**Kick-off memo: six-axis benchtop robot arm**

Laboratories and small workshops want to hand over bottle handling, machine loading and test work at the bench. They run the arm themselves and pay for its repairs, so their own technician must be able to adjust it and replace wearing parts with hand tools. It is a mid-priced product: cost matters, but not above accuracy. We plan 300 a year.

**Needs**
- Payload 2 kg, gripper included, rated at the tool face, with its centre up to 40 mm off the tool's axis.
- Reach at least 450 mm from the base axis to the tool face.
- Every joint turns at 180 degrees a second. The base turns through at least 300 degrees, the tool through 320.
- Repeatability 0.1 mm. The arm knows its position at switch-on, without a homing run.
- Mass at most 12 kg with gripper, so that one person can carry it.
- Fixed base within 210 x 130 mm, without mating plugs.
- IP54, indoors. Five years of single-shift work.
- When switched off, it can be pushed round by hand. When the mains fail it must not drop; slow sinking is accepted.
- No cables that can snag along the arm. Short air hoses near the tool are tolerated.

**It must fit**
- Fixture plates with M5 threads on a 25 mm grid.
- A separate control cabinet, developed alongside: 48 V, 350 W at most.
- Air at 5 bar through two 4 mm tubes.
- Customers' tools: four M5 and two M3 on a 31.5 mm circle, 8 mm pilot, 5 mm clocking pin.
- The first tool, a bought two-jaw air gripper, which holds sample bottles by a 36 mm neck.

**Making it**
We have milling, turning, sheet metal, welding and assembly in house. Regular suppliers cast, forge, mould, extrude, print, cut gears, coat, and build electronics.

---

**1. What the load asks of each joint**

The links are 80 mm (base axis to shoulder), 210 mm (upper arm), 175 mm (forearm) and 35 mm (to the tool face). Together they reach 500 mm.

With estimated link masses, the shoulder holds (2.1 × 0.09 + 1.0 × 0.21 + 1.1 × 0.31 + 0.7 × 0.385 + 2 × 0.42) × 9.81 = 18.1 N m. With the elbow bent and the forearm rolled to suit, the wrist's 89 mm offset and a load centre 40 mm off the tool's axis add 0.7. The elbow holds about 7 N m. The base carries no weight about its axis, but must start about 1.0 kg m². Reaching 180°/s in 0.3 s takes 1.0 × 3.14 / 0.3 = 10.5 N m.

**2. Two toothed belts per joint**

- A worm gear can't be pushed round by hand.
- Strain-wave gears are compact, but six of them are too dear for a mid-priced arm.
- A single belt stage of 20:1 on a 16-tooth pulley needs 320 teeth, a wheel 306 mm across.

So each motor drives a countershaft by one belt, and a second belt runs back to the joint. Base and shoulder get 72/16 × 80/18 = 20:1, which puts the motor at 600 rpm at full speed.

**3. Stepper motors, sized joint by joint**

I count on 65% of holding torque and 90% belt efficiency.

| Joint | Motor, N m | Ratio | Needs, N m | Gives, N m |
|---|---|---|---|---|
| Base | 1.2 | 20 | 10.5 | 14.0 |
| Shoulder | 2.2 | 20 | 18.8 | 25.7 |
| Elbow | 1.2 | 12.25 | 7 | 8.6 |
| Roll | 0.59 | 10.8 | 3.2 | 3.7 |
| Pitch | 0.59 | 9 | 1.0 | 3.1 |
| Tool | 0.45 | 11.25 | 0.8 | 1.0 |

- The roll figure has the load 40 mm off axis on the far side: 2 × 9.81 × 0.134, plus 0.6 for the wrist.
- At the tool joint the belt sets the limit: 6 N/mm × 9 mm × 19.1 mm radius = 1.0 N m.
- At the shoulder the second belt pulls 25.7 / 0.0382 = 673 N, against an estimated 34 × 20 = 680 N.
- A 0.3 s ramp at full reach takes the shoulder to about 25 N m.

The elbow's motor sits 28 mm behind the shoulder axis. At the elbow, its 0.7 kg would cost the shoulder about 1.6 N m more.

**4. One crossed roller bearing at each joint**

Every link hangs on one side of its neighbour, so the bearing takes a tilting moment. Two spaced ball bearings would use the depth that the second belt needs. Crossed rollers do it in 8 or 10 mm: 40 × 65 × 10 at base and shoulder, 25 × 41 × 8 at the next three, 20 × 36 × 8 at the tool. Their rings are one-piece, so the clamp doesn't set the play. A 7075 hub, hollow at every joint but the tool's, passes through, and the output pulley is bolted through it into the next link.

**5. Links as boxes that open**

Each of the five moving links is a 6061 frame, closed by two 4 mm plates in rebates. One plate carries the joint, the other the motor, and two dowels a side line up the countershaft's bearings. Castings need a pattern for each of five frames and the same milling afterwards, which 300 a year doesn't repay.

Walls are 3 mm, 2.5 at the wrist. The upper arm's two side walls alone give I ≈ 2 × 3 × 43 × 31² = 248,000 mm⁴, so, with the plates as webs, bending lets the loaded elbow sag under 0.02 mm. Stiffness is decided by belts and bearings.

The base body has one section along its whole height, so it is sawn from an extrusion: 112 mm each, 34 m a year, to be ordered for several years at once.

**6. Measuring behind the belts**

A full motor step at the shoulder is 1.8 / 20 = 0.09°, or 0.66 mm at 420 mm. The motors are therefore microstepped. An encoder on the motor would miss belt stretch and need homing, so an absolute ring magnet sits on each output pulley with a sensor board over it. The board's posts stand on the bearing's retaining ring, which is faced on both sides to 3.9 mm to hold the sensor gap.

**7. The loom goes through the joints**

Acetal sleeves line the hubs, with bores of 21 mm at base and shoulder and 12.4 mm at the next three. Past the elbow, three motor leads, two tubes and the encoder lead fill 51 of 121 mm². The leads have loose cores without a jacket, to take the twist. Printed PA12 guides keep them off the belts. The air tubes come out on the forearm and loop to the gripper.

Outside, the leads of the five motors beyond the base would lie exposed for 24 to 61 mm, within 3 mm of the motors' sides. A printed guard, taped to each motor's side, closes its lead in. It ends 0.3 mm above the plate, so that the motor can still slide, and is prised off to unplug the motor.

**8. Stopping, so far without brakes**

Friction brakes add mass and resist hand pushing. The cabinet instead holds a 100 mF bank: ½ × 0.1 × (46² − 30²) = 61 J, against about 50 J to ramp down in 0.3 s. The windings are then closed over capacitors, and the arm sinks at an estimated 15°/s at the shoulder and 35°/s at the elbow.

**9. Belt tension from outside**

The motor slides to tighten the first belt. An eccentric idler, turned by a key under a cap, tightens the second. Only the base's motor is inside, so its first belt is set with the foot off.

A first belt stays taut only if it is set to more than its motor's peak pull, and the motor's shaft then bears that setting all the time. With 80% of holding torque as the peak, the shoulder's pull is 0.8 × 2.2 / 0.00764 = 230 N, beyond usual catalogue figures. At base and elbow it is 126 N, at roll and pitch 71 N, and at the tool, where the second belt limits the torque, 32 N. The belts are set to 250, 140, 80 and 35 N, and the motors are ordered with shafts and front bearings for 300, 170, 100 and 50 N at the belt. They may be dearer for it.

**Making**

- Frames, plates, foot, motor deck and gripper adapter: milled 6061. The corners of the frames' windows leave room for an 8 mm cutter.
- Hubs: turned 7075. Output pulleys and pinions: 7075 toothed bar, turned. First-belt wheels: the same in 6061.
- Retaining rings: laser-cut hard plate, because a tab on five of them is the joint's end stop.
- Tool flange and idler studs: C45. Wheel flanges and guide lids: laser-cut sheet.
- Loom guides, lead guards and gripper fingers: sintered PA12, since each shape is needed only 300 to 600 times a year.
- Bought: motors, motor pulleys, belts, bearings, magnets, connectors, air fittings, gripper.

**Assembly**

1. Fit main bearing, retaining ring, posts, idler and hub to each bearing plate, then screw the plate to its frame or the base body.
2. Set the next link, or the tool flange, against the hub. From the open side, fit sleeve, output pulley, through bolts and magnet.
3. Stand the countershaft in its bearing and lay on the second belt.
4. Fit encoder board and guide; lay in and tie the loom; add lid, wheel and first belt.
5. Close with the motor plate, and draw the motor back with a spring balance. Beyond the base, tape the guard over the motor's lead.
6. Fit the connectors and close the base with its foot.
7. Tension the second belts, fit the tool, and teach the encoders their zero.

**Check against the brief**

- Payload: met on static torque at every joint; belt pulls are estimates to be tested.
- Reach: met, 500 mm.
- Speed: to be tested under load. Travel: met, 340° at the base and 358° at the tool.
- Repeatability: to be tested. Position at switch-on: missed at the tool joint, to be tested at the others. Stops keep five joints within a revolution, so an absolute ring is enough for them. The tool joint has none, and can be pushed by hand into a turn that its ring can't tell from the last: see item 3 below. But the sensor's pins, and its fit to the wide ring's poles of 2π × 28.75 / 128 = 1.41 mm, are still to be compared with its data sheet.
- Mass: met without brakes, to be weighed with them; 9.8 kg is specified with the tool, and my estimates for base, links and gripper add up to 10.4 kg, which leaves 1.6 kg for brakes.
- Base: met, 189 × 116 mm over the air inlets.
- Grid: met, eight M5 holes at 50 mm pitch in rows 100 mm apart.
- Power: met. All joints at rated torque and full speed take 56 × 3.14 / 0.9 = 196 W, plus about 76 W in the windings.
- IP54: to be tested. It rests on gasket, bearing lips and narrow gaps, and on the five outside motors with their plugs. These are specified without a protection class so far, and must be ordered to IP54 or covered.
- Five years: to be tested. The leads' life in twist is unknown.
- Hand pushing: to be tested. With the brakes of item 1 below, shoulder and elbow can only be pushed one at a time: one hand holds the brake open, and the other carries the arm, at full reach with 18.8 / 0.42 = 45 N.
- Mains failure: missed. The slow sinking is still to be tested, a driver that fails while the shoulder descends faster than about 35°/s is not caught, and an unplugged arm needs a prop: see item 1 below.
- Repairs: met with hand tools, among them a spring balance and an internal puller for the countershafts' bearings. But at every joint except the tool's, a second belt can only be changed after drawing the loom back through the joint.
- Cables: missed. The loom runs inside, and guards close in the five motor leads outside. But the outer air tubes bend tightly and rub on the forearm's edge at some wrist angles: see item 2 below.
- Tool face, gripper and air: met. The flange has four M5 and two M3 threads on a 31.5 mm circle, an 8 mm pilot hole and a 5 mm pin hole. The pads fit the 36 mm neck, each jaw opens 5 mm, and the grip is 48 N for a bottle that weighs 0.104 × 9.81 = 1.0 N full of water. Two inlets take the 4 mm tubes.
- Cost: not costed.

The end stops have no buffer, so a run-in at full speed dents them. The tool joint has only the controller's limit. Both points stay open: see item 3 below.

**Next**

The model that follows has none of this yet; all three hold up its release.

1. Give the shoulder's and elbow's motors spring-applied brakes, sealed to IP54, which close when power, plug or position is lost, and when their hand release is let go. The shoulder's needs at least 25 / 20 = 1.25 N m; the elbow's, the room for both and their leads, the covers over those leads, and whether the roll needs one are to be worked out.
2. Lay the air tubes over a rounded plastic guide on the forearm's edge, with no bend tighter than the tube's maker allows. The guide's shape and the tubes' length are to be worked out, and tried over the wrist's whole travel.
3. Give the tool joint a lug and tab, for which the brief's 320° leave 40°, and the other end stops a buffer. At the base it must take ½ × 1.0 × 3.14² = 4.9 J, plus what the motor adds; its shape is to be worked out.

design.py (build123d, millimetres) builds the pieces and their assembly, and ends with product, the parts list, where each made piece names the folder of its shop programs. Its other words: bodies: what moves as one, the first standing still; joins: how the copies of a body hold; joints: a tree, each at 0 in the pose drawn; couples: gears, screws, belts and cables; cables: drawn only; order: each copy with the way it comes from, and how far; show: about six seconds of the product at work; stands: false if it is held, hung or bolted down; mounted: what a wall, door or bench holds; yearly: how many are made in a year; spec: the ratings, loads, sizes and flows of such a product; drives: what moves each axis; tools: tool points with their payload; tolerances: datums, sizes and fits that matter, by piece. Part 1 of 4:

FILE: design.py
"""Each axis is a stepper motor, two toothed belts and a crossed roller bearing in a milled link."""

import math
from collections import defaultdict
from types import SimpleNamespace as Sizes

from build123d import *


# ---------------------------------------------------------------- axes
SHOULDER_AHEAD, SHOULDER_HIGH, SHOULDER_LEAN = 80, 230, 45
UPPER_ARM, FOREARM, FOREARM_ASIDE, WRIST_ASIDE, FLANGE_REACH = 210, 175, 41.8, 89, 35
POSE = (6.5, 11.5, -83.5, 4.5, -85, 0)
RANGES = ((-160, 180), (-90, 190), (-150, 150), (-160, 170), (-170, 160), (-179, 179))
SPEED = 180

# ---------------------------------------------------------------- screws: pitch, clearance hole, tap drill, countersink
PITCH = {2.5: 0.45, 3: 0.5, 4: 0.7, 5: 0.8, 6: 1}
CLEAR = {2.5: 2.9, 3: 3.4, 4: 4.5, 5: 5.5}
CORE = {2.5: 2.05, 3: 2.5, 4: 3.3, 5: 4.2}
SINK = {3: 6.72, 4: 8.96, 5: 11.2}  # ISO 10642
BUTTON = {2.5: (2.35, 1.4), 3: (2.85, 1.65)}  # ISO 7380: the head's radius and height
WASHER = (3.2, 7, 0.5)  # ISO 7089, M3
THIN_NUTS = {5: (8, 2.5), 6: (10, 3)}  # ISO 4035
NUT = (16, 5)  # M10x1, thin
SQUARE_NUT = (5.5, 1.8)  # DIN 562, M3
LONG_HEAD = (3, 2.4)  # DIN 7985, M3: the head's radius and height
RUN_OUT = 2  # pitches of drilled hole below a blind thread
LEAD_IN, PLAY, SLIDE_FIT = 0.4, 0.04, 0.02
REAM_STOCK, REAM_ROOM = 0.2, 0.6  # under a blind reamed hole, the flat drill's hole is this much smaller and deeper
BOND_GAP = 0.02  # for the retaining compound round dowels, countershafts and journals

# ---------------------------------------------------------------- links
PLATE, RIM, PLATE_PLAY, EDGE_BREAK = 4, 1.2, 0.1, 0.4
SCREW_INSET, PLATE_THREAD = 5.5, 7
LOBE, DOWEL_LOBE, CUTTER_ROOM, PAD_BLEND = 3.2, 2.8, 4.2, 3.2
DOWEL, DOWEL_LONG, DOWEL_PROUD, DOWEL_ROOM = 3, 8, 2.2, 0.4  # two in each face of a frame line up the countershaft's bearings and carry the joint's torque
DOWEL_SLOT = 3.8  # overall length of a slot that takes the second dowel of a pair; its flanks hold the piece from turning
ROOT_PAD, ROOT_ROOM = 59.4, 0.3  # under the flange of the shoulder's hub, all but its edge
ROOT_SEAT_BAND = 0.016  # plus or minus, on the level of the rim's seat and of that pad's, in plate and frame
CLIP_ASIDE, CLIP_THREAD = 9.5, 4.5

# ---------------------------------------------------------------- base
BASE_LONG, BASE_WIDE, BASE_HIGH, BASE_FRONT, BASE_CORNER, TOP_PLATE = 180, 88, 126, 50, 10, 6
FOOT_WIDE, FOOT_THICK, FOOT_CORNER = 116, 8, 8
FOOT_PITCH, FOOT_ROWS, FOOT_BORE, FOOT_BORE_DEEP, FOOT_PIN = 50, 100, 9.5, 5.5, 3  # M5 on a 25 fixture grid
BASE_WALL, BASE_LOBE, BASE_THREAD, FOOT_POCKET = 3.5, 4, 10, 4
BASE_REAR = BASE_FRONT - BASE_LONG
BASE_SCREWS = [(x, side * y) for x, y in ((BASE_FRONT - 7.2, 36.8), (-58, 38), (BASE_REAR + 7.2, 36.8)) for side in (1, -1)]
DECK_POSTS = [(x, side * y) for x, y in ((-119, 26.5), (-40, 34)) for side in (1, -1)]
DECK_POST, DECK_SPIGOT, DECK_EAR, DECK_REAR, DECK_HALF = 9, 6.5, 5, -106, 31.5
DECK_SCREW_SINK, DECK_THREAD, DECK_HEAD_BORE = 1.5, 7.5, 7.5
PANEL_WIDE, PANEL_HIGH, PANEL_LEVEL, PANEL_DEEP, PANEL_CORNER = 60, 34.5, 26.25, 2, 4
MOTOR_SOCKET = Sizes(pins=25, level=35, holes=47.04, shell=39, flange=53.1)  # IEC 60807-3, shell B
BUS_SOCKET = Sizes(pins=15, level=17.5, holes=33.32, shell=25.3, flange=39.2)  # IEC 60807-3, shell A; two hoods 17 thick clear each other
SOCKET_HIGH, SHELL_HIGH, SHELL_LONG, SOCKET_DEEP, PIN_PITCH, PIN_ROWS, JACK_STUD = 12.5, 8.4, 6, 7, 2.77, 2.84, 4.5
SHELL_SHEET, SHELL_ROOM = 0.4, 0.4  # a shell's width and height are its inside, which takes the cable's socket
INLET_LEVEL, INLET_ASIDE, INLET_THREAD, INLET_HOLE, INLET_STUD = 52.5, 13, 10, 10.2, 15
BOARD, BASE_BOARD_WIDE, BASE_BOARD_HIGH, BASE_BOARD_LEVEL = 1.6, 60, 37, 28

# ---------------------------------------------------------------- joints: crossed roller bearing, hub and retaining ring
RING_THICK, RING_THREAD = 3.9, 7.3  # faced on both sides: the encoder's posts stand on the ring, so it sets the sensor's air gap
RING_HEAD_BORE, RING_LOBE = (5.3, 2.6), 3.5  # the counterbore for an M2.5 cap screw, and the radius of the lobe that walls it in
PILOT, PILOT_DEEP, SPIGOT, NECK, HUB_GAP = 1.5, 1.7, 2, 4.5, 0.5
PINCH = 0.1  # both rings of the bearing stand this proud of their seats, so that the narrowest bearing is still clamped
LUG_LIFT, LUG_ROOM, LUG_ROOT, TAB_ROOM = 0.3, 0.6, 1.1, 1
SLEEVE_PLAY, SLEEVE_COLLAR, SLEEVE_COLLAR_LONG, SLEEVE_BELL, SLEEVE_FLARE = 0.1, 0.6, 1.5, 4, 0.5  # both mouths flare on the bell's radius
# The encoders' ring magnets have two tracks, with one pole pair less on the inner; the chip lies between them.
WIDE_MAGNET, SMALL_MAGNET = Sizes(bore=50, outside=65, pairs=64, chip=28.75, grams=14), Sizes(bore=20, outside=34.5, pairs=32, chip=13.5, grams=6)
# Both rings of each bearing are in one piece, so its play doesn't depend on the clamp. ring_angles: the retaining ring's screws, on both sides.
LARGE = Sizes(name="Large", bearing="CRBH4010 A UU", grams=150, bore=40, outside=65, width=10, inner_seat=47.5, outer_seat=57.5, lip=3, way=24, liner=1.5, wall=10.5,
              bolt=4, bolts=6, bolt_long=35, circle=32, dish=50, dowel=4, dowel_long=28, magnet=WIDE_MAGNET,
              ring_bore=60, ring=80, ring_screw=3, ring_circle=72, ring_angles=(22.5, 67.5, 112.5, 157.5))
MEDIUM = Sizes(name="Medium", bearing="CRBH258 A UU", grams=50, bore=25, outside=41, width=8, inner_seat=28.5, outer_seat=35.5, lip=2, way=14.4, liner=1, wall=8.5,
               bolt=3, bolts=6, bolt_long=30, circle=20, dish=26, dowel=2.5, dowel_long=24, magnet=SMALL_MAGNET,
               ring_bore=37, ring=46, ring_screw=2.5, ring_circle=46, ring_angles=(33, 68, 112, 140, 180))
SMALL = Sizes(name="Small", bearing="CRBH208 A UU", grams=40, bore=20, outside=36, width=8, inner_seat=23.5, outer_seat=30.5, lip=2, way=7, liner=0, wall=6,
              bolt=3, bolts=4, bolt_long=25, circle=14, dish=21, dowel=2.5, dowel_long=24, magnet=SMALL_MAGNET,
              ring_bore=31, ring=41, ring_screw=2.5, ring_circle=41, ring_angles=(20, 57, 123, 168))
# At j3 to j5 the magnet lies over the hub bolts, so it is bonded to a carrier that screws out of the pulley. A pilot centres it, and a key engages the slot in its lip.
CARRIER = Sizes(thread=35, pitch=0.5, thread_long=2.7, pilot=34, pilot_long=1, high=4.6, deck=1.2, skirt=27, bore=17, lip=1.2, slot=3, room=0.2)
OVERTRAVEL = 1  # degrees from the end of the controller's range to the hard stop
MAGNET_THICK, ENCODER_GAP, POST_FLATS, POST_STUD = 2, 1.4, 4, 8  # the gap is from the magnet to the board, and holds the sensor
SHORT_STUD, POST_THREAD, BOARD_POST, BOARD_POST_THREAD = 6, 6, 5, 3.5  # two short posts clamp each board, and carry the loom guide's front end
ENCODER_INNER, ENCODER_OUTER, ENCODER_LONG, ENCODER_PLUGS = 3.6, 8, 32, 11.3  # about the chip
PLUG_LEVEL = 1.6  # of a bus lead over the board
NARROW_BOARD, WIDE_BOARD = Sizes(name="Encoder board", ears=(4, 17.5)), Sizes(name="Wide encoder board", ears=(9.5, 20))

# ---------------------------------------------------------------- belts and pulleys
# The GT groove: its depth, the radii of root, flanks and tips, and how far a flank's centre lies beyond the groove's middle.
# pull: the working tension at the pinions' speed, in N for each mm of width; an estimate
GT2 = Sizes(name="2GT", pitch=2, cord=0.254, deep=0.76, root=0.555, flank=1, tip=0.15, aside=0.4, back=0.63, pull=6)
GT3 = Sizes(name="3GT", pitch=3, cord=0.381, deep=1.14, root=0.85, flank=1.52, tip=0.25, aside=0.61, back=1.26, pull=26)
EV3 = Sizes(**{**vars(GT3), "name": "EV3GT", "pull": 34})
BALL_BEARINGS = {"608": (8, 22, 7, 12.5), "698": (8, 19, 6, 11.5), "686": (6, 13, 5, 8.2), "685": (5, 11, 5, 6.9), "6800": (10, 19, 5, 12.9)}  # bore, outside, width, inner ring
BALL_SEATS = {number: BALL_BEARINGS[number][1] - tight for number, tight in (("608", 0.02), ("698", 0.02), ("686", 0.015))}  # N7
# An idler is a row of sealed bearings on an eccentric stud. A key in the stem turns it to a set torque from outside, and a nut in the well locks it.
IDLER_19 = Sizes(bearing="6800", throw=3, foot=18.6, stem=6, socket=3, well=15, well_deep=5)
IDLER_13 = Sizes(bearing="686", throw=2.5, foot=12.8, stem=5, socket=2.5, well=12, well_deep=4.4)
IDLER_11 = Sizes(**{**vars(IDLER_13), "bearing": "685", "throw": 2, "foot": 11})
STEM_PLAY, STEM_SUNK, HEXAGON_DEEP, CHIP_ROOM, FOOT_HIGH, WELL_WALL = 0.1, 1.2, 3, 1.5, 3.2, 1.7
CAP_HIGH, CAP_WALL, CAP_SQUEEZE = 3, 0.8, 0.1
# The wheel of the first belt slides onto the keyed spigot of the second belt's pinion, and a locknut clamps it; its hub is that belt's upper flange.
KEY_3, KEY_2 = Sizes(wide=3, long=12, shaft=1.8, hub=1.4), Sizes(wide=2, long=10, shaft=1.2, hub=1)  # DIN 6885 A
SHORT_KEY = Sizes(**{**vars(KEY_2), "long": 6})
KM0, KM1 = Sizes(name="KM0", thread=10, pitch=0.75, outside=18), Sizes(name="KM1", thread=12, pitch=1, outside=22)  # DIN 981, tightened to 3 and 5 N m
LOCKNUT_THICK, LOCKNUT_SLOT, SOCKET_ROOM, THREAD_PAST = 4, (3, 2), 3, 0.6
# A steel flange is staked on a step of each wheel: by the wheel's teeth, its bore and outside.
WHEEL_FLANGES = {72: (58, 71), 56: (44, 56), 48: (36, 48), 40: (30, 40), 60: (30, 40)}
FLANGE_SHEET, FLANGE_PLAY, BEAD, BORE_BREAK = 0.6, 0.1, 0.4, 0.2
HEAVY = Sizes(name="Heavy", first=EV3, first_width=9, motor_teeth=16, motor_flange=19, wheel=72, wheel_hub=20, belt=EV3, width=20, pinion=18, spigot=14, key=KEY_3, nut=KM1, idler=IDLER_19,
              shaft=8, shaft_long=60, foot="608", head="698", flange=22, collar=11)
MIDDLE = Sizes(**{**vars(HEAVY), "name": "Middle", "first": GT3, "wheel": 56, "width": 15, "pinion": 16, "spigot": 12, "key": SHORT_KEY, "shaft_long": 45, "foot": "698"})
LIGHT = Sizes(name="Light", first=GT3, first_width=6, motor_teeth=14, motor_flange=17, wheel=40, wheel_hub=15, belt=GT3, width=9, pinion=14, spigot=10, key=KEY_2, nut=KM0, idler=IDLER_13,
              shaft=6, shaft_long=45, foot="686", head="686", flange=15, collar=8)
LIGHT_SLOW = Sizes(**{**vars(LIGHT), "wheel": 48})
FINE = Sizes(**{**vars(LIGHT), "name": "Fine", "first": GT2, "motor_teeth": 16, "motor_flange": 13, "wheel": 60, "belt": GT2, "pinion": 20, "idler": IDLER_11})
BELT_ROOM, FLANGE_THICK, WHEEL_ROOM, BEARING_FLOOR, SHAFT_ROOM, END_FLOAT, SPIGOT_CONE = 0.5, 1, 0.5, 2, 0.7, 0.25, 0.8

# ---------------------------------------------------------------- motors (NEMA 17 and NEMA 23 faces)
# A 42 motor is held from outside by four long screws through its body, which pass through slots in the plate into square nuts; a 57 motor by its flange, and has tie screws of its own.
# slide: how far it moves away from the wheel to tighten the belt. nose: the cone that leads its pulley into the belt
NEMA17 = Sizes(name="NEMA 17", side=42.3, holes=31, bore=3.8, pilot=22, pilot_high=2, shaft=5, shaft_long=15, rotor=22, pulley=13, set_screw=3, cover=(6, 24, 14), lead=23.7, lead_d=3, slide=1.2, nose=1)
NEMA23 = Sizes(name="NEMA 23", side=57, holes=47.14, bore=5.2, pilot=38.1, pilot_high=1.6, shaft=8, shaft_long=18, rotor=34, pulley=16, set_screw=4, cover=(10, 22, 18), lead=33, lead_d=4, slide=0.6, nose=0.5)
TIES, TIE, TIE_DEEP, HEAD_SINK = [(16.5, 25), (-25, 16.5), (-16.5, -25), (25, -16.5)], 2.5, 30, 2.4
COVER_SCREWS, COVER_NOTCH, COVER_NOTCH_DEEP, COVER_HEAD = 18.6, 5.2, 5, (4, 1.6)
# pull: what shaft and front bearing must bear at the first belt, in N
LONG_57 = Sizes(name="Long 57", face=NEMA23, long=81, grams=1100, torque=2.2, amps=3, ohms=1.1, millihenry=4, pull=300)
SHORT_57 = Sizes(name="Short 57", face=NEMA23, long=54, grams=700, torque=1.2, amps=3, ohms=0.7, millihenry=2.2, pull=170)
LONG_42 = Sizes(name="Long 42", face=NEMA17, long=48, grams=380, torque=0.59, amps=2, ohms=1.4, millihenry=3, pull=100, screw=50, sink=HEAD_SINK)
SHORT_42 = Sizes(name="Short 42", face=NEMA17, long=40, grams=280, torque=0.45, amps=2, ohms=1.1, millihenry=2.6, pull=50, screw=45, sink=1.8)
MOTOR_FLANGE, MOTOR_FRONT, MOTOR_REAR = 5, 9, 10
MOTOR_ENTRY, NUT_PLAY, NUT_CORNER = 2, 0.2, 2.1  # the motor moves so far toward the wheel to get its pulley into the slack belt
PLUG, LEAD_SLOT, GROMMET_WALL, GROMMET_SQUEEZE = (3.6, 10, 8), 12, 1, 0.2  # the plug passes through the grommet's slot
LEAD_GUARD = Sizes(wide=18, room=11, wall=1.2, spare=0.5, gap=0.3)  # taped to a motor's side over its lead; the gap lets the motor slide on its plate
GAP_PAD = (40, 40, 2.5)  # takes the first motor's heat to the foot
SHAFT_FLAT, PULLEY_GAP, SET_SCREW_LONG = 0.5, 2.5, 4

# ---------------------------------------------------------------- air and tool
FITTING_AT, FITTING_ASIDE, FITTING_PAD = -30, 16, 5
CLIP_REACH, CLIP_BORE, CLIP_WIDE, CLIP_THICK, CLIP_TURN, ELBOW_TURN = 11, 8.6, 9, 1.2, 5, 20
TUBE_RISE, TUBE_CLOSE = [(-26, 4, 87), (-7, 18, 105)], (13, 6)  # the two tubes close up on their way from the fittings
TUBE_LOOP = [(17, 28, 106), (32, 33, 90), (37, 36, 66), (33, 37, 41), (26, 35, 12)]
TUBE_DROP = [(-15, -44, 48), (-17, -36, -5), (-31, -35, -52), (-55, -22, -73), (-44, -3, -59)]  # the corners of the slack that the tool takes up as it turns
TUBE_PITCH, TUBE_BEND, CLIP_LEAD = 4.1, 14.5, 15
FLANGE_D, FLANGE_THICK_TOOL, FLANGE_CIRCLE, FLANGE_BORE = 43, 6, 31.5, 8
FLANGE_PIN, FLANGE_PIN_LONG, FLANGE_PIN_PROUD = 5, 10, 4  # H7; clocks the tool
ADAPTER_LONG, ADAPTER_WIDE, ADAPTER_THICK, ADAPTER_CORNER, ADAPTER_PILOT = 64, 44, 7, 6, 2
GRIPPER_LONG, GRIPPER_WIDE, GRIPPER_HIGH, GRIPPER_SCREWS = 64, 32, 20, [(x * 26, y * 11.5) for x in (1, -1) for y in (1, -1)]
GRIPPER_DOWELS, GRIPPER_DOWEL_PROUD = [(24, 0), (-24, 0)], 3  # the gripper's mounting face has a round hole for the first and a slot for the second
JAW_LONG, JAW_WIDE, JAW_HIGH, JAW_AT, JAW_SCREWS = 18, 10, 3, 14, 9
JAW_OPENS, JAW_RESERVE = 5, 2  # a jaw's stroke, outside and inside the place where it meets the bottle
FINGER_ROOT, FINGER_THICK, FINGER_REACH, FINGER_IN, FINGER_OUT, PAD_THICK, PAD_ARC = 28, 10, 46, 4, 32, 2, 70
FINGER_CHEEK, CHEEK_DEEP, CHEEK_PLAY, FINGER_SEAT = 4, 2.5, 0.3, 6.5  # the cheeks straddle the jaw, and keep the finger from turning
BOTTLE_ASIDE, BOTTLE_MOUTH, BOTTLE_NECK, BOTTLE_NECK_LONG, BOTTLE_D, BOTTLE_LONG, BOTTLE_WALL = 34, 37, 36, 25, 48, 68, 1
JAW_TOP = ADAPTER_THICK + GRIPPER_HIGH + JAW_HIGH
FINGER_ARM = JAW_TOP + FINGER_ROOT - FINGER_THICK
PIN_PLACE = (FLANGE_CIRCLE / 2, 0)
JAW_HOLES = [(JAW_AT + side * JAW_SCREWS / 2, 0) for side in (1, -1)]


def leaning(ahead, high):
    """A place on the shoulder, given ahead of the base axis and above the bench, along and across its lean."""
    place = Vector(ahead - SHOULDER_AHEAD, high - SHOULDER_HIGH).rotate(Axis.Z, -SHOULDER_LEAN)
    return place.X, place.Y


def both_sides(*places):
    return [(x, side * y) for x, y in places for side in (1, -1)]


def box_corners(rear, front, half, rear_radius, front_radius):
    return [(front, half, front_radius), (rear, half, rear_radius), (rear, -half, rear_radius), (front, -half, front_radius)]


SHOULDER_HALF, SHOULDER_END, SHOULDER_BACK, SHOULDER_FOOT, SHOULDER_THICK, JOINT_GAP = 44, 46, -45, 130, 66, 4
LEAN_RISE = SHOULDER_HALF * math.sqrt(2)
LEAN_LINE = SHOULDER_HIGH - SHOULDER_AHEAD
SHOULDER_CORNERS = [(SHOULDER_END, SHOULDER_HALF, 28), (*leaning(SHOULDER_BACK, SHOULDER_BACK + LEAN_LINE + LEAN_RISE), 8), (*leaning(SHOULDER_BACK, SHOULDER_FOOT), 4),
                    (*leaning(SHOULDER_FOOT - LEAN_LINE + LEAN_RISE, SHOULDER_FOOT), 8), (SHOULDER_END, -SHOULDER_HALF, 28)]
ELBOW_FRONT, FOREARM_HALF, WRIST_FRONT = 25, 25, 26

# Each link is drawn about the axis that it drives: z = 0 is the outer face of its bearing plate, z = thick that of its motor plate, and the
# countershaft lies at x = -lay. sense: 1 where the maker counts the angle about +z. lug: degrees of the stop on the output pulley.
# belts: the pitch lengths of the first and second belt. idler: its stem, and idler_turn where its throw points with a new belt tight.
# clips: where a pair of threads takes cable clips
BASE = Sizes(name="Base", index=0, sense=-1, thick=66, joint=LARGE, train=HEAVY, teeth=80, lug=9, output="Large", hub="Large", hub_flange=64, gap=JOINT_GAP, board=WIDE_BOARD, board_turn=0,
             lay=88, idler=(-66.5, 13), idler_turn=12, motor=SHORT_57, motor_at=-36.6, motor_turn=180, belts=(249, 339),
             corners=box_corners(BASE_REAR, BASE_FRONT, BASE_WIDE / 2, BASE_CORNER, BASE_CORNER), wall=BASE_WALL, screws=BASE_SCREWS, dowels=[], clips=([-116], []))
SHOULDER = Sizes(name="Shoulder", index=1, sense=1, thick=SHOULDER_THICK, joint=LARGE, train=HEAVY, teeth=80, lug=9, output="Large", hub="Large", hub_flange=64, gap=JOINT_GAP, board=WIDE_BOARD, board_turn=0,
                 lay=70.3, idler=(-52.5, -15.5), idler_turn=-21, motor=LONG_57, motor_at=7.6, motor_turn=-90, belts=(297, 306), corners=SHOULDER_CORNERS, wall=3,
                 screws=both_sides((33.9, 31.9), (-42, 32)) + [(-112, 33), leaning(-33, SHOULDER_FOOT + SCREW_INSET), leaning(33, SHOULDER_FOOT + SCREW_INSET)],
                 dowels=[leaning(-25, SHOULDER_FOOT + SCREW_INSET), (26.1, 38.2)], clips=([], [-88]))
UPPER = Sizes(name="Upper arm", index=2, sense=-1, thick=51, joint=MEDIUM, train=MIDDLE, teeth=56, lug=30, output="Elbow", hub="Elbow", hub_flange=60, gap=JOINT_GAP, board=WIDE_BOARD, board_turn=15,
              lay=116.5, idler=(-86, -10), idler_turn=180, motor=SHORT_57, motor_at=-238, motor_turn=0, belts=(354, 348), corners=box_corners(-270, 36, 32.5, 8, 18), wall=3,
              screws=both_sides((24.2, 25.3), (-69, 27), (-150, 27)), dowels=[(-265.6, 0), (31.6, 0)], clips=([-104.5], [0]))
ELBOW = Sizes(name="Elbow", index=3, sense=-1, thick=2 * ELBOW_FRONT, joint=MEDIUM, train=LIGHT_SLOW, teeth=44, lug=14, output="Wrist", hub="Roll", hub_flange=48, gap=JOINT_GAP, board=NARROW_BOARD, board_turn=0,
              lay=38.5, idler=(-29, 14), idler_turn=12, motor=LONG_42, motor_at=0, motor_turn=-90, belts=(177, 171), corners=box_corners(-FOREARM_ASIDE - SHOULDER_THICK / 2, 26.2, 30, 3.5, 6), wall=3,
              screws=both_sides((20.7, 24.5), (-69.3, 22)), dowels=[(-69.3, -15.5), (14, 25.7)], clips=([], []))
FORE = Sizes(name="Forearm", index=4, sense=1, thick=2 * FOREARM_HALF, joint=MEDIUM, train=LIGHT, teeth=44, lug=14, output="Wrist", hub="Pitch", hub_flange=54, gap=JOINT_GAP, board=NARROW_BOARD, board_turn=0,
             lay=76.6, idler=(-53, 4.5), idler_turn=6, motor=LONG_42, motor_at=-107, motor_turn=-90, belts=(147, 249), corners=box_corners(ELBOW_FRONT + JOINT_GAP - FOREARM, 30, 28.5, 6, 6), wall=3,
             screws=both_sides((24.5, 23), (-43.5, 21), (-140.5, 13)), dowels=[(-140.5, 19.5), (25.6, -16)], clips=([-128], [0]))
WRIST = Sizes(name="Wrist", index=5, sense=-1, thick=50, joint=SMALL, train=FINE, teeth=60, lug=0, output="Tool", hub="Tool", hub_flange=40, gap=FLANGE_REACH - FLANGE_THICK_TOOL - WRIST_FRONT, board=NARROW_BOARD, board_turn=0,
              lay=30.8, idler=(-24, 13), idler_turn=14, motor=SHORT_42, motor_at=0, motor_turn=0, belts=(144, 148), corners=box_corners(FOREARM_HALF + JOINT_GAP - WRIST_ASIDE, 30, 23.5, 3.5, 6), wall=2.5,
              screws=both_sides((24.7, 18), (-54.5, 9.5)), dowels=[(-54.5, 15.5), (25.6, -12)], clips=([], [-37]))
LINKS = (BASE, SHOULDER, UPPER, ELBOW, FORE, WRIST)

# In base and upper arm the loom is tied to the side walls
BESIDE_MOTOR, TRUNK_ASIDE, TRUNK_LOW, TRUNK_HIGH = 31.2, 21.5, 17.5, 40.5
LOOM_TIES = {BASE.name: Sizes(x=-73, aside=BESIDE_MOTOR, level=83.3, wide=19, high=4.2, sides=(1, -1)),
             UPPER.name: Sizes(x=-122, aside=TRUNK_ASIDE + 0.4, level=TRUNK_LOW + 0.3, wide=9.6, high=10.6, sides=(1,))}
# In shoulder, elbow, forearm and wrist it is laid into an open printed tray between the two belts, and a sheet lid shuts it in. Both stand on steel posts, and the tray's front end on the encoder's.
# room: under the floor. rear: where the floor starts. plan and lid: (x, half width) along each; mouth: the hole over the hub; spine: the stations of a block between the lanes; pillar: where the arms to the encoder's posts start
GUIDE_WALL, GUIDE_CLEAR, GUIDE_ROOM, GUIDE_BOSS, GUIDE_SLIT, GUIDE_ARM, GUIDE_EAR, PILLAR, MOUTH_FLARE, MOUTH_LAND, LID, LID_CORNER = 1.2, 4.4, 0.8, 6.4, 12, 3, 5.6, 5, 2, 0.8, 1, 1.5
MOUTH_RING = (46, 3)  # under the shoulder's tray, in the pulley's dish
SMALL_TRAY = dict(room=1, floor=1.4, post=15, mouth=21, spine=None)
GUIDES = {SHOULDER.name: Sizes(room=0.8, floor=1, post=25, mouth=32, spine=[(-62, 8), (-24, 3)], legs=both_sides((-29, 36.5), (-84, 37)), pillar=(20.5, 28), rear=-84,
                               plan=[(-84, 28.4), (-36, 28.4), (-24, 37.5), (14, 37.5), (22, 28)], lid=[(-106, 16), (-84, 28.4), (-25, 28.4), (10, 8), (15, 6)]),
          ELBOW.name: Sizes(**SMALL_TRAY, legs=both_sides((-19, 23), (-53, 23)), pillar=(6.5, 20.5), rear=-45,
                            plan=[(-53, 26), (3, 26), (8.5, 20.5)], lid=[(-63, 12), (-53, 25), (-17, 25), (1, 6), (7, 5)]),
          FORE.name: Sizes(**SMALL_TRAY, legs=both_sides((-62, 21.5), (-88, 21.5)), pillar=(6.5, 20.5), rear=-88,
                           plan=[(-88, 20), (-59, 20), (-52, 17.2), (-36, 17.2), (-29, 22), (8.5, 22)], lid=[(-115, 9), (-96, 20), (-58, 20)]),
          WRIST.name: Sizes(**{**SMALL_TRAY, "mouth": 0}, legs=both_sides((-39, 17)) + [(-20, -17)], pillar=(6.5, 17.8), rear=-39,
                            plan=[(-39, 14.6), (-8, 14.6), (-2, 18), (8.5, 18)], lid=[(-50, 8), (-40.5, 14.6), (-12, 14.6), (0, 6.5), (6, 6)])}
# In the upper arm it runs low, under a lid that keeps it from the first belt and the wheel, and behind a fence along the second belt. It rises past a guard round the wheel
# onto a deck over that belt, where it is tied again. fence: its inner face; guard: its inner radius, and from and to in degrees; tie: how far along its run on the deck
UPPER_GUIDE = Sizes(**{**SMALL_TRAY, "post": 18}, legs=[(-75, 6), (-50, -19)], lid_legs=[(-140, 2), (-166, -14), (-166, 23)], pillars=[(1, 20.5), (10, -20.5)],
                    deck=[(-98, -22.5), (14, -22.5), (14, 22.5), (-60, 22.5), (-62, 20.2), (-92, 15.2)], fence=[(-128, 12.3), (-103, 12.3), (-62, 19)], fence_foot=11, guard=(29.2, -46, 72), guard_top=42, tie=20,
                    lid=[(-190, -8), (-170, -18), (-162, -18), (-134, -2), (-130, 6), (-124, 12.3), (-103, 12.3), (-92, 14.2), (-95.5, 19.4), (-102, 24.7), (-110.5, 28), (-140, 28),
                         (-146, 23), (-154, 23), (-160, 27.5), (-170, 27.5), (-190, 14)])
BASE_BRACKET = Sizes(room=1, floor=1.4, pillar=(20, 22))  # holds the two bus leads of j1
# Beside each plug of an encoder board, a cable tie binds the bus lead to a bar of the guide
TIE_WIDE, TIE_STRAP, TIE_HEAD, TIE_PLAY, TIE_FROM_PLUG, TIE_ON_BEND, ANCHOR_BAR, ANCHOR_LONG, TRUNK_TIE = 2.5, 1, (4, 3), 0.4, 5.5, 45, 1.6, 6, (11.6, 9.2)


# ================================================================ frames of reference
def chain(angles):
    """The seven links' own frames: x forward, y to the left and z up when all angles are 0."""
    steps = (Rot(0, 0, angles[0]), Pos(SHOULDER_AHEAD, 0, SHOULDER_HIGH) * Rot(0, -angles[1], 0), Pos(UPPER_ARM, 0, 0) * Rot(0, -angles[2], 0),
             Pos(0, -FOREARM_ASIDE, 0) * Rot(angles[3], 0, 0), Pos(FOREARM, 0, 0) * Rot(0, -angles[4], 0), Pos(0, WRIST_ASIDE, 0) * Rot(angles[5], 0, 0))
    out = [Rot(0, 0, -90)]
    for step in steps:
        out.append(out[-1] * step)
    return out


def facing(origin, x, z):
    return Location(Plane(origin=origin, x_dir=x, z_dir=z))


CHAIN = chain(POSE)
SEATS = (facing((0, 0, BASE_HIGH), (1, 0, 0), (0, 0, -1)),
         facing((SHOULDER_AHEAD, SHOULDER_THICK / 2, SHOULDER_HIGH), Vector(1, 0, 0).rotate(Axis.Y, -SHOULDER_LEAN), (0, -1, 0)),
         facing((UPPER_ARM, SHOULDER_THICK / 2 + JOINT_GAP, 0), (1, 0, 0), (0, 1, 0)),
         facing((ELBOW_FRONT, -FOREARM_ASIDE, 0), (0, -1, 0), (-1, 0, 0)),
         facing((FOREARM, FOREARM_HALF, 0), (1, 0, 0), (0, -1, 0)),
         facing((WRIST_FRONT, WRIST_ASIDE, 0), (0, 1, 0), (-1, 0, 0)))
TOOL = CHAIN[6] * facing((FLANGE_REACH, 0, 0), (0, 1, 0), (1, 0, 0))


def fixed(link):
    """Where a link's frame and plates lie."""
    return CHAIN[link.index] * SEATS[link.index]


def turning(link):
    """Where its hub and output pulley lie; in the middle of the range the lug stands opposite the stop tab."""
    return fixed(link) * Rot(0, 0, link.sense * (POSE[link.index] - sum(RANGES[link.index]) / 2))


def hub_seat(link):
    """The face of a link that is bolted to the hub before it, in the link's own frame."""
    before = LINKS[link.index - 1]
    return fixed(link).inverse() * turning(before) * Pos(0, 0, -before.gap)


def rear_wall(level, aside=0, deep=0):
    """A place on the base's rear face, z pointing out and y up."""
    return facing((BASE_REAR + deep, aside, BASE_HIGH - level), (0, 1, 0), (-1, 0, 0))


# ================================================================ sizes that follow from the tables
def boss_top(link):
    return link.joint.lip + link.joint.width


def bearing_top(link):
    return boss_top(link) + PINCH


def pulley_high(link):
    return NECK + link.train.width + 2 * BELT_ROOM


def web_top(joint, gap):
    """Where the heads of the hub bolts bear: their tips stay half a millimetre inside the next link's wall."""
    return joint.bolt_long - gap - joint.wall + 0.5


def tip_radius(teeth, belt):
    return teeth * belt.pitch / (2 * math.pi) - belt.cord


def head_pad(link):
    return BALL_BEARINGS[link.train.head][2] + BEARING_FLOOR


def wheel_drop(train):
    """From the motor's face to the upper face of the first belt's two pulleys."""
    return BALL_BEARINGS[train.head][2] + BEARING_FLOOR + WHEEL_ROOM


def pinion_levels(link):
    """Above the pinion's lower end: the end of its teeth, the wheel's teeth from and to, and the end of its spigot."""
    train, start = link.train, boss_top(link) + NECK
    wheel = link.thick - wheel_drop(train) - start
    return train.width + 2 * BELT_ROOM, wheel - train.first_width - 2 * BELT_ROOM, wheel, link.thick - head_pad(link) - start - END_FLOAT


def nut_seat(link):
    return pinion_levels(link)[2] - LOCKNUT_THICK


def spigot_top(link):
    """Where the spigot's full diameter ends; a step down to the thread leaves room for its run-out."""
    train = link.train
    return nut_seat(link) - (train.spigot > train.nut.thread) * (THREAD_PAST + 1.5 * train.nut.pitch)


def key_place(link):
    """The middle of the keyway's floor; z points out of it, and x along it."""
    return facing((link.train.spigot / 2 - link.train.key.shaft, 0, (pinion_levels(link)[0] + spigot_top(link)) / 2), (0, 0, 1), (1, 0, 0))


def pulley_face(link):
    return bearing_top(link) + pulley_high(link)


def guide_of(link):
    return {BASE.name: BASE_BRACKET, UPPER.name: UPPER_GUIDE, **GUIDES}[link.name]


def guide_levels(link):
    """A loom guide's floor, underside and top, and the top of its walls."""
    guide = guide_of(link)
    low = pulley_face(link) + guide.room
    return low, low + guide.floor, low + guide.floor + GUIDE_CLEAR


def guide_foot(link):
    return boss_top(link) + guide_of(link).post


def lid_level(link):
    return guide_foot(link) if link is UPPER else guide_levels(link)[2]


def lid_legs(link):
    return UPPER_GUIDE.lid_legs if link is UPPER else GUIDES[link.name].legs


def guide_legs(link):
    return [] if link is BASE else UPPER_GUIDE.legs * (link is UPPER) + lid_legs(link)


def board_top(link):
    return pulley_face(link) + ENCODER_GAP + BOARD


def has_carrier(link):
    return link.joint is MEDIUM


def ratio(link):
    return link.teeth / link.train.pinion * link.train.wheel / link.train.motor_teeth


def on_circle(diameter, count, start=0):
    return [(diameter / 2 * math.cos(a), diameter / 2 * math.sin(a)) for a in (math.radians(start + 360 * k / count) for k in range(count))]


def bolt_places(joint):
    return on_circle(joint.circle, joint.bolts, 180 / joint.bolts)


def dowel_place(joint):
    return -joint.circle / 2, 0


def encoder_seat(link):
    """The underside of the board, at its chip."""
    return Rot(0, 0, link.board_turn) * Pos(link.joint.magnet.chip, 0, pulley_face(link) + ENCODER_GAP)


def post_places(link):
    return [tuple((encoder_seat(link) * Pos(x, y)).position)[:2] for x, y in both_sides(link.board.ears)]


def post_long(link):
    return round(pulley_high(link) + ENCODER_GAP - RING_THICK)


def ring_screw_places(link):
    angles = sorted({side * angle % 360 for angle in link.joint.ring_angles for side in (1, -1)})
    return [on_circle(link.joint.ring_circle, 1, angle)[0] for angle in angles]


def roller_radius(idler):
    return BALL_BEARINGS[idler.bearing][1] / 2


def idler_seat(link):
    """The stud's foot on its pad; x points along its throw."""
    return Pos(*link.idler, boss_top(link)) * Rot(0, 0, link.idler_turn)


def roller_place(link):
    return tuple((idler_seat(link) * Pos(link.train.idler.throw, 0)).position)[:2]


def motor_screw_places(link):
    half = link.motor.face.holes / 2
    return both_sides((link.motor_at + half, half), (link.motor_at - half, half))


def lead_place(link):
    reach = Vector(link.motor.face.lead, 0).rotate(Axis.Z, link.motor_turn)
    return link.motor_at + reach.X, reach.Y


def bearing_plate_screws(link):
    return link.screws + (motor_screw_places(link) if link is UPPER else [])


def roller_count(train):
    return math.ceil(train.width / BALL_BEARINGS[train.idler.bearing][2])


def stud_levels(train):
    """Above the stud's foot: the first bearing's lower face and the last one's upper."""
    row = roller_count(train) * BALL_BEARINGS[train.idler.bearing][2]
    low = NECK + BELT_ROOM + (train.width - row) / 2
    return low, low + row


def clip_places(link, plate):
    """plate: 0 for the bearing plate, 1 for the motor plate."""
    return both_sides(*[(x, CLIP_ASIDE) for x in link.clips[plate]])


def root_screws(link):
    """The two screws of the upper arm's bearing plate that pass through its root pad."""
    return [(x, y) for x, y in bearing_plate_screws(link) if link is UPPER and math.hypot(x + UPPER_ARM, y) < ROOT_PAD / 2]


def rim_screws(link):
    return [place for place in bearing_plate_screws(link) if place not in root_screws(link)]


def open_dowels(link):
    """On the motor plates of forearm and wrist the rear dowel's hole goes through."""
    return link.dowels[:link in (FORE, WRIST)]


def slotted_dowels(link):
    """The upper arm's dowels stand far apart, so in both plates the rear one enters a slot that points at the front one"""
    return link.dowels[:link is UPPER]


def round_dowels(link):
    return [place for place in link.dowels if place not in slotted_dowels(link)]


def blind_dowels(link):
    return [place for place in round_dowels(link) if place not in open_dowels(link)]


def foot_places(count):
    return [(BASE_FRONT - BASE_LONG / 2 + FOOT_PITCH * (k - (count - 1) / 2), side * FOOT_ROWS / 2) for k in range(count) for side in (1, -1)]


# ================================================================ sketches
def grown(sketch, *amounts):
    """The outlines of a sketch, offset by each amount in turn."""
    faces = sketch.faces()
    for amount in amounts:
        faces = [Face(face.outer_wire().offset_2d(amount)) for face in faces]
        faces = Sketch().fuse(*faces).faces() if len(faces) > 1 else faces
    return Sketch(faces)


def rounded(corners):
    with BuildSketch() as sketch:
        Polygon(*[corner[:2] for corner in corners], align=None)
        for x, y, radius in corners:
            fillet(sketch.vertices().sort_by_distance((x, y, 0))[0], radius)
    return sketch.sketch


def discs(circles, blend, bars=()):
    """Circles (x, y, radius) and round-ended bars (from, to, radius) run together, with room for a cutter in the corners."""
    with BuildSketch() as sketch:
        for x, y, radius in circles:
            with Locations((x, y)):
                Circle(radius)
        for start, end, radius in bars:
            way = Vector(end) - Vector(start)
            with Locations((Vector(start) + Vector(end)) / 2):
                SlotCenterToCenter(way.length, 2 * radius, rotation=math.degrees(math.atan2(way.Y, way.X)))
    return grown(sketch.sketch, blend, -blend)


def outline(link):
    return rounded(link.corners)


def window(link):
    """The room inside a frame: even walls, a thick wall on the hub, and a lobe for each screw and dowel."""
    edge, lobe = outline(link), BASE_LOBE if link is BASE else LOBE
    inner = grown(edge, -link.wall)
    with BuildSketch() as room:
        add(inner)
        if link not in (BASE, UPPER):
            seat = Plane(hub_seat(link))
            with Locations((seat.origin.X, seat.origin.Y)):
                Rectangle(2 * LINKS[link.index - 1].joint.wall, 400, rotation=math.degrees(math.atan2(seat.z_dir.Y, seat.z_dir.X)), mode=Mode.SUBTRACT)
        for x, y in bearing_plate_screws(link) + link.dowels:
            way = edge.face().outer_wire().closest_points(Vertex(x, y, 0))[0] - Vector(x, y)
            radius = DOWEL_LOBE if (x, y) in link.dowels else lobe if (x, y) in link.screws else BASE_LOBE
            with Locations(Vector(x, y) + way / 2):
                SlotCenterToCenter(way.length, 2 * radius, rotation=math.degrees(math.atan2(way.Y, way.X)), mode=Mode.SUBTRACT)
    return grown(Sketch([room.faces().sort_by(SortBy.AREA)[-1]]), -CUTTER_ROOM, CUTTER_ROOM)


def ring_bars(link, screw_lobe=LOBE):
    lobes = [(x, y, screw_lobe) for x, y in ring_screw_places(link)] + [(x, y, LOBE) for x, y in post_places(link)]
    return [((x * 0.6, y * 0.6), (x, y), radius) for x, y, radius in lobes if math.hypot(x, y) + radius > link.joint.ring / 2]


def plate_outline(link):
    return outline(link) if link is BASE else grown(outline(link), -RIM - PLATE_PLAY)


def ribs(places, *pads):
    """Joins a small pad to a large one (x, y, radius) where no cutter would pass between them."""
    return [(place, (x, y), LOBE) for place in places for x, y, radius in pads if math.dist(place, (x, y)) < radius + LOBE + 2 * PAD_BLEND]


def bearing_pads(link):
    """What stands up from a bearing plate: the bearing's housing, and pads for countershaft, idler, loom guide, clips and deck posts."""
    foot, idler = BALL_BEARINGS[link.train.foot][1] / 2 + 3, link.train.idler
    circles = [(0, 0, link.joint.ring / 2), (-link.lay, 0, foot)] + [(x, y, DECK_EAR) for x, y in DECK_POSTS if link is BASE]
    circles += [(x, y, LOBE) for x, y in guide_legs(link) + clip_places(link, 0)]
    round_idler = max(idler.foot / 2, idler.well / 2 + WELL_WALL)
    bars = ring_bars(link) + [((-link.lay, 0), link.idler, round_idler)] + ribs(guide_legs(link), circles[0], (*link.idler, round_idler))
    if link.lay < link.joint.ring:
        bars.append(((0, 0), (-link.lay, 0), foot))
    return discs(circles, PAD_BLEND, bars)


def lead_slot(link):
    with BuildSketch() as slot:
        with Locations(lead_place(link)):
            SlotOverall(LEAD_SLOT, link.motor.face.lead_d + 2 * GROMMET_WALL, rotation=link.motor_turn + 90)
    return slot.sketch


def dowel_slot(place):
    with BuildSketch() as slot:
        with Locations(place):
            SlotOverall(DOWEL_SLOT, DOWEL + SLIDE_FIT)
    return slot.sketch


def sector(inner, outer, middle, angle):
    with BuildSketch() as piece:
        with BuildLine():
            tip, root = (CenterArc((0, 0), radius, middle - angle / 2, angle) for radius in (inner, outer))
            Line(tip @ 0, root @ 0)
            Line(tip @ 1, root @ 1)
        make_face()
    return piece.sketch

def root_pad(room=0):
    """The upper arm's plate is as thick as a frame's wall where the shoulder's hub is bolted to it."""
    with BuildSketch() as pad:
        with Locations((-UPPER_ARM, 0)):
            Circle(ROOT_PAD / 2 + room)
    return pad.sketch


def motor_pads(link):
    circles = [(-link.lay, 0, BALL_BEARINGS[link.train.head][1] / 2 + 3)] + [(x, y, LOBE) for x, y in clip_places(link, 1)]
    if link in (BASE, SHOULDER):
        circles += [(x, y, BASE_LOBE) for x, y in motor_screw_places(link)]
    if link is BASE:
        circles += [(x, y, DECK_POST / 2) for x, y in DECK_POSTS]
    if link is FORE:
        circles += [(x, y, FITTING_PAD) for x, y in both_sides((FITTING_AT, FITTING_ASIDE))]
    return discs(circles, PAD_BLEND, ribs(clip_places(link, 1), circles[0]))


def deck_outline():
    plate = rounded(box_corners(DECK_REAR, BASE.motor_at + NEMA23.side / 2, DECK_HALF, DECK_EAR, DECK_EAR))
    with BuildSketch() as deck:
        add(plate)
        with Locations(DECK_POSTS):
            Circle(DECK_EAR)
        for x, y in DECK_POSTS[:2]:
            with Locations(((x + DECK_REAR + DECK_EAR) / 2, y)):
                Rectangle(DECK_REAR + DECK_EAR - x, 2 * DECK_EAR)
    return grown(deck.sketch, CUTTER_ROOM, -CUTTER_ROOM)


def toothed(teeth, belt):
    """The section of GT pulley stock: each groove has a round root, two flared flanks and two rounded tips, all tangent."""
    tips = tip_radius(teeth, belt)
    root = Vector(tips - belt.deep + belt.root, 0)
    flank = root + Vector(math.sqrt((belt.flank - belt.root) ** 2 - belt.aside**2), -belt.aside)
    far, reach = tips - belt.tip, belt.flank + belt.tip
    corner = (flank.normalized() * far).rotate(Axis.Z, math.degrees(math.acos((far**2 + flank.length**2 - reach**2) / (2 * far * flank.length))))
    side = [root + (root - flank).normalized() * belt.root, flank + (corner - flank).normalized() * belt.flank, corner.normalized() * tips]
    spots = [Vector(spot.X, -spot.Y) for spot in side[::-1]] + side
    spots.append(spots[0].rotate(Axis.Z, 360 / teeth))
    with BuildSketch() as rim:
        with BuildLine():
            with BuildLine(mode=Mode.PRIVATE) as tooth:
                for start, end, radius in zip(spots, spots[1:], (-belt.tip, belt.flank, belt.root, belt.flank, -belt.tip, -tips)):
                    RadiusArc(start, end, radius)
            add([edge.rotate(Axis.Z, 360 * k / teeth) for k in range(teeth) for edge in tooth.edges()])
        make_face()
    return rim.sketch


def tooth_lead_in(teeth, belt, z):
    """Takes the corners off the teeth at the end where the belt goes on."""
    tips = tip_radius(teeth, belt)
    return half_section((tips - LEAD_IN, z), (tips + LEAD_IN, z - 2 * LEAD_IN), (tips + LEAD_IN, z))


def symmetric(stations):
    """An outline about the x axis, from (x, half width)."""
    with BuildSketch() as plan:
        Polygon(*[(x, -half) for x, half in stations], *stations[::-1], align=None)
    return plan.sketch


def half_section(*points):
    """The outline of a turned piece, as (radius, z)."""
    with BuildSketch(Plane.XZ) as section:
        Polygon(*points, align=None)
    return section.sketch


def d_shape(wide, high):
    with BuildSketch() as shell:
        Trapezoid(wide + 1, high, 80, rotation=180)
        fillet(shell.vertices(), 2.4)
    return shell.sketch


# ================================================================ holes; each is drilled along -z of its place
def tapped(places, size, deep, through=False):
    with Locations(*places):
        Hole(size / 2, deep)
        if not through:
            Hole(CORE[size] / 2, deep + RUN_OUT * PITCH[size])


def sunk(places, size, deep):
    with Locations(*places):
        CounterSinkHole(CLEAR[size] / 2, SINK[size] / 2, deep, 90)


def drilled(places, diameter, deep):
    with Locations(*places):
        Hole(diameter / 2, deep)


def reamed(places, diameter, deep):
    """A blind hole for a dowel."""
    drilled(places, diameter, deep)
    drilled(places, round(diameter - REAM_STOCK, 1), deep + REAM_ROOM)


def seat(places, diameter, deep):
    """A bore with a lead-in."""
    with Locations(*places):
        Hole(diameter / 2, deep)
        Cone(diameter / 2, diameter / 2 + LEAD_IN, LEAD_IN, align=(Align.CENTER, Align.CENTER, Align.MAX), mode=Mode.SUBTRACT)


def from_top(places, z):
    return [Pos(x, y, z) for x, y in places]


def from_below(places, z):
    return [Pos(x, y, z) * Rot(180, 0, 0) for x, y in places]


def hub_holes(face, joint):
    """Pilot, cable way, bolt threads and dowel hole in the piece that a hub carries. The threads run on through any lobe behind the wall."""
    seat([face], joint.bore, PILOT_DEEP)
    drilled([face], FLANGE_BORE if joint is SMALL else joint.way, joint.wall + 0.1)
    tapped([face * Pos(x, y) for x, y in bolt_places(joint)], joint.bolt, joint.wall + RUN_OUT * PITCH[joint.bolt], through=True)
    drilled([face * Pos(*dowel_place(joint))], joint.dowel, joint.wall + 0.1)


# ================================================================ base
def foot_outline():
    return rounded(box_corners(BASE_REAR, BASE_FRONT, FOOT_WIDE / 2, FOOT_CORNER, FOOT_CORNER))


def panel_outline():
    return rounded(box_corners(-PANEL_WIDE / 2, PANEL_WIDE / 2, PANEL_HIGH / 2, PANEL_CORNER, PANEL_CORNER))


def make_foot_plate():
    edge, pocket = foot_outline(), window(BASE)
    with BuildPart() as foot:
        extrude(edge, FOOT_THICK)
        chamfer(foot.edges().group_by(Axis.Z)[0] + foot.edges().group_by(Axis.Z)[-1], EDGE_BREAK)
        extrude(Pos(0, 0, FOOT_THICK) * pocket, FOOT_POCKET, dir=(0, 0, -1), mode=Mode.SUBTRACT)
        drilled(from_top(foot_places(4), FOOT_THICK), CLEAR[5], FOOT_THICK)
        seat(from_top(foot_places(4), FOOT_THICK), FOOT_BORE, FOOT_BORE_DEEP)
        drilled(from_top(foot_places(3), FOOT_THICK), FOOT_PIN, FOOT_THICK)
        sunk(from_below(BASE_SCREWS, 0), 4, FOOT_THICK)
    return foot.part


def make_base_body():
    edge, room, panel, bottom = outline(BASE), window(BASE), panel_outline(), BASE_HIGH - FOOT_THICK
    with BuildPart() as body:
        extrude(Pos(0, 0, TOP_PLATE) * (edge - room), bottom - TOP_PLATE, dir=(0, 0, 1))
        tapped(from_below(BASE_SCREWS, TOP_PLATE) + from_top(BASE_SCREWS, bottom), 4, BASE_THREAD)
        extrude(rear_wall(PANEL_LEVEL) * panel, PANEL_DEEP, dir=(1, 0, 0), mode=Mode.SUBTRACT)
        for socket in (MOTOR_SOCKET, BUS_SOCKET):
            extrude(rear_wall(socket.level) * socket_window(socket), BASE_WALL, dir=(1, 0, 0), mode=Mode.SUBTRACT)
            drilled([rear_wall(socket.level, side * socket.holes / 2) for side in (1, -1)], CLEAR[3], BASE_WALL)
        drilled([rear_wall(INLET_LEVEL, side * INLET_ASIDE) for side in (1, -1)], INLET_HOLE, BASE_WALL)
    return body.part


def shell_outline(socket, room=0):
    return d_shape(socket.shell + 2 * (SHELL_SHEET + room), SHELL_HIGH + 2 * (SHELL_SHEET + room))


def socket_window(socket):
    """Passes the shell of an IEC 60807-3 pin connector, and leaves its flange a land to seal on."""
    return shell_outline(socket, SHELL_ROOM)


# ================================================================ links
def make_frame(link):
    edge, room, rebate, root = outline(link), window(link), grown(outline(link), -RIM), root_pad(ROOT_ROOM)
    with BuildPart() as frame:
        extrude(edge, link.thick, dir=(0, 0, 1))
        chamfer(frame.edges().group_by(Axis.Z)[0] + frame.edges().group_by(Axis.Z)[-1], EDGE_BREAK)
        extrude(room, link.thick, dir=(0, 0, 1), mode=Mode.SUBTRACT)
        extrude(rebate, PLATE, dir=(0, 0, 1), mode=Mode.SUBTRACT)
        extrude(Pos(0, 0, link.thick) * rebate, PLATE, dir=(0, 0, -1), mode=Mode.SUBTRACT)
        tapped(from_below(rim_screws(link), PLATE) + from_top(link.screws, link.thick - PLATE), 3, PLATE_THREAD)
        reamed(from_below(link.dowels, PLATE) + from_top(link.dowels, link.thick - PLATE), DOWEL + BOND_GAP, DOWEL_LONG - DOWEL_PROUD)
        if link is UPPER:
            extrude(root, LARGE.wall, dir=(0, 0, 1), mode=Mode.SUBTRACT)
            tapped(from_below(root_screws(link), LARGE.wall), 3, PLATE_THREAD)
            tapped(from_top(motor_screw_places(link), link.thick - PLATE), 4, PLATE_THREAD + 2)
        else:
            hub_holes(hub_seat(link), LINKS[link.index - 1].joint)
    return frame.part


def make_bearing_plate(link):
    joint, idler, top, thick = link.joint, link.train.idler, boss_top(link), TOP_PLATE if link is BASE else PLATE
    width, inner = BALL_BEARINGS[link.train.foot][2:]
    edge, pads, root, dowel_slots = plate_outline(link), bearing_pads(link), root_pad(), [dowel_slot(place) for place in slotted_dowels(link)]
    with BuildPart() as plate:
        extrude(edge, thick, dir=(0, 0, 1))
        if link is BASE:
            chamfer(plate.edges().group_by(Axis.Z)[0], EDGE_BREAK)
        extrude(pads, top, dir=(0, 0, 1))
        seat([Pos(0, 0, top)], joint.outside, joint.width - PINCH)
        drilled([Pos(0, 0, top)], joint.outer_seat, top)
        seat([Pos(-link.lay, 0, top)], BALL_SEATS[link.train.foot], width)
        drilled([Pos(-link.lay, 0, top)], inner + 2, top - shaft_foot(link) + SHAFT_ROOM)
        tapped(from_top(ring_screw_places(link), top), joint.ring_screw, RING_THREAD)
        tapped(from_top(post_places(link) + guide_legs(link), top), 2.5, RING_THREAD)
        drilled(from_top([link.idler], top), idler.stem + STEM_PLAY, top)
        drilled(from_below([link.idler], 0), idler.well, idler.well_deep)
        sunk(from_below(rim_screws(link), 0), 4 if link is BASE else 3, thick)
        if link.clips[0]:
            tapped(from_below(clip_places(link, 0), 0), 3, CLIP_THREAD)
        if link is BASE:
            drilled(from_top(DECK_POSTS, top), DECK_SPIGOT, SPIGOT)
            tapped(from_top(DECK_POSTS, top - SPIGOT), 4, DECK_THREAD)
        else:
            reamed(from_top(round_dowels(link), PLATE), DOWEL, DOWEL_PROUD + DOWEL_ROOM)
        for oblong in dowel_slots:
            extrude(Pos(0, 0, PLATE) * oblong, DOWEL_PROUD + DOWEL_ROOM, dir=(0, 0, -1), mode=Mode.SUBTRACT)
        if link is UPPER:
            extrude(root, LARGE.wall, dir=(0, 0, 1))
            hub_holes(hub_seat(link), LARGE)
            sunk(from_below(root_screws(link), 0), 3, LARGE.wall)
    return plate.part


def shaft_foot(link):
    return link.thick - BEARING_FLOOR - link.train.shaft_long


def make_motor_plate(link):
    pad, motor = link.thick - head_pad(link), from_top(motor_screw_places(link), link.thick)
    width, inner = BALL_BEARINGS[link.train.head][2:]
    edge, pads, slot, lead = deck_outline() if link is BASE else plate_outline(link), motor_pads(link), motor_slot(link), lead_slot(link)
    slots, tracks, dowel_slots = screw_slots(link), nut_tracks(link), [dowel_slot(place) for place in slotted_dowels(link)]
    with BuildPart() as plate:
        extrude(Pos(0, 0, link.thick) * edge, PLATE, dir=(0, 0, -1))
        extrude(Pos(0, 0, link.thick) * pads, head_pad(link), dir=(0, 0, -1))
        seat(from_below([(-link.lay, 0)], pad), BALL_SEATS[link.train.head], width)
        drilled(from_below([(-link.lay, 0)], pad), inner + 2, width + SHAFT_ROOM)
        extrude(Pos(0, 0, link.thick) * slot, PLATE, dir=(0, 0, -1), mode=Mode.SUBTRACT)
        if link is UPPER:
            drilled(motor, CLEAR[4], PLATE)
        elif link.motor.face is NEMA23:
            tapped(motor, 4, head_pad(link), through=True)
        else:
            extrude(Pos(0, 0, link.thick) * slots, PLATE, dir=(0, 0, -1), mode=Mode.SUBTRACT)
            extrude(Pos(0, 0, link.thick - PLATE) * tracks, SQUARE_NUT[1], dir=(0, 0, 1), mode=Mode.SUBTRACT)
        if link is BASE:
            drilled(from_below(DECK_POSTS, pad), DECK_SPIGOT, SPIGOT)
            drilled(from_top(DECK_POSTS, link.thick), CLEAR[4], head_pad(link))
            drilled(from_top(DECK_POSTS, link.thick), DECK_HEAD_BORE, DECK_SCREW_SINK)
        else:
            sunk(from_top(link.screws, link.thick), 3, PLATE)
            reamed(from_below(blind_dowels(link), link.thick - PLATE), DOWEL, DOWEL_PROUD + DOWEL_ROOM)
            extrude(Pos(0, 0, link.thick) * lead, PLATE, dir=(0, 0, -1), mode=Mode.SUBTRACT)
        for oblong in dowel_slots:
            extrude(Pos(0, 0, link.thick - PLATE) * oblong, DOWEL_PROUD + DOWEL_ROOM, dir=(0, 0, 1), mode=Mode.SUBTRACT)
        if open_dowels(link):
            drilled(from_top(open_dowels(link), link.thick), DOWEL, PLATE)
        if link is FORE:
            tapped(from_top(both_sides((FITTING_AT, FITTING_ASIDE)), link.thick), 5, head_pad(link), through=True)
        if link.clips[1]:
            tapped(from_top(clip_places(link, 1), link.thick), 3, CLIP_THREAD)
    return plate.part


def toward_wheel(link):
    return math.copysign(1, -link.lay - link.motor_at)


def motor_travel(link):
    """The middle of the motor's travel, from where it sits, and its length."""
    slide = link.motor.face.slide
    return Vector(toward_wheel(link) * (MOTOR_ENTRY - slide) / 2, 0), MOTOR_ENTRY + slide


def motor_slot(link):
    """The motor's pilot slides along the link, which tightens the first belt"""
    middle, travel = motor_travel(link)
    with BuildSketch() as slot:
        with Locations(middle + (link.motor_at, 0)):
            SlotCenterToCenter(travel, link.motor.face.pilot + 0.1)
    return slot.sketch


def screw_slots(link):
    middle, travel = motor_travel(link)
    with BuildSketch() as slots:
        with Locations([middle + place for place in motor_screw_places(link)]):
            SlotCenterToCenter(travel, CLEAR[3])
    return slots.sketch


def nut_tracks(link):
    """The square nuts slide in these, and can't turn."""
    middle, travel = motor_travel(link)
    with BuildSketch() as tracks:
        with Locations([middle + place for place in motor_screw_places(link)]):
            RectangleRounded(SQUARE_NUT[0] + travel + 2 * NUT_CORNER, SQUARE_NUT[0] + NUT_PLAY, NUT_CORNER)
    return tracks.sketch


def deck_post_long():
    return BASE.thick - head_pad(BASE) - boss_top(BASE)


def deck_post_profile():
    """From its upper spigot to its lower; z = 0 is the shoulder on the top plate."""
    r, spigot, long, c = DECK_POST / 2, (DECK_SPIGOT - PLAY) / 2, deck_post_long(), 0.3
    return [(spigot - c, long + PILOT), (spigot, long + PILOT - c), (spigot, long), (r, long), (r, 0), (spigot, 0), (spigot, c - PILOT), (spigot - c, -PILOT)]


def make_deck_post():
    """Its spigots line the deck up with the top plate"""
    profile = deck_post_profile()
    section = half_section(*profile, (CLEAR[4] / 2, profile[-1][1]), (CLEAR[4] / 2, profile[0][1]))
    with BuildPart() as post:
        revolve(section, Axis.Z)
    return post.part


# ================================================================ loom guides
def slab(sketch, low, high, mode=Mode.ADD):
    extrude(Pos(0, 0, low) * sketch, high - low, dir=(0, 0, 1), mode=mode)


def polygon(corners):
    with BuildSketch() as area:
        Polygon(*corners, align=None)
    return area.sketch


def bars(wide, *runs):
    """A round-ended bar for each (from, to)."""
    with BuildSketch() as area:
        for start, end in runs:
            way = Vector(end) - Vector(start)
            with Locations((Vector(start) + Vector(end)) / 2):
                SlotCenterToCenter(way.length, wide, rotation=math.degrees(math.atan2(way.Y, way.X)))
    return area.sketch
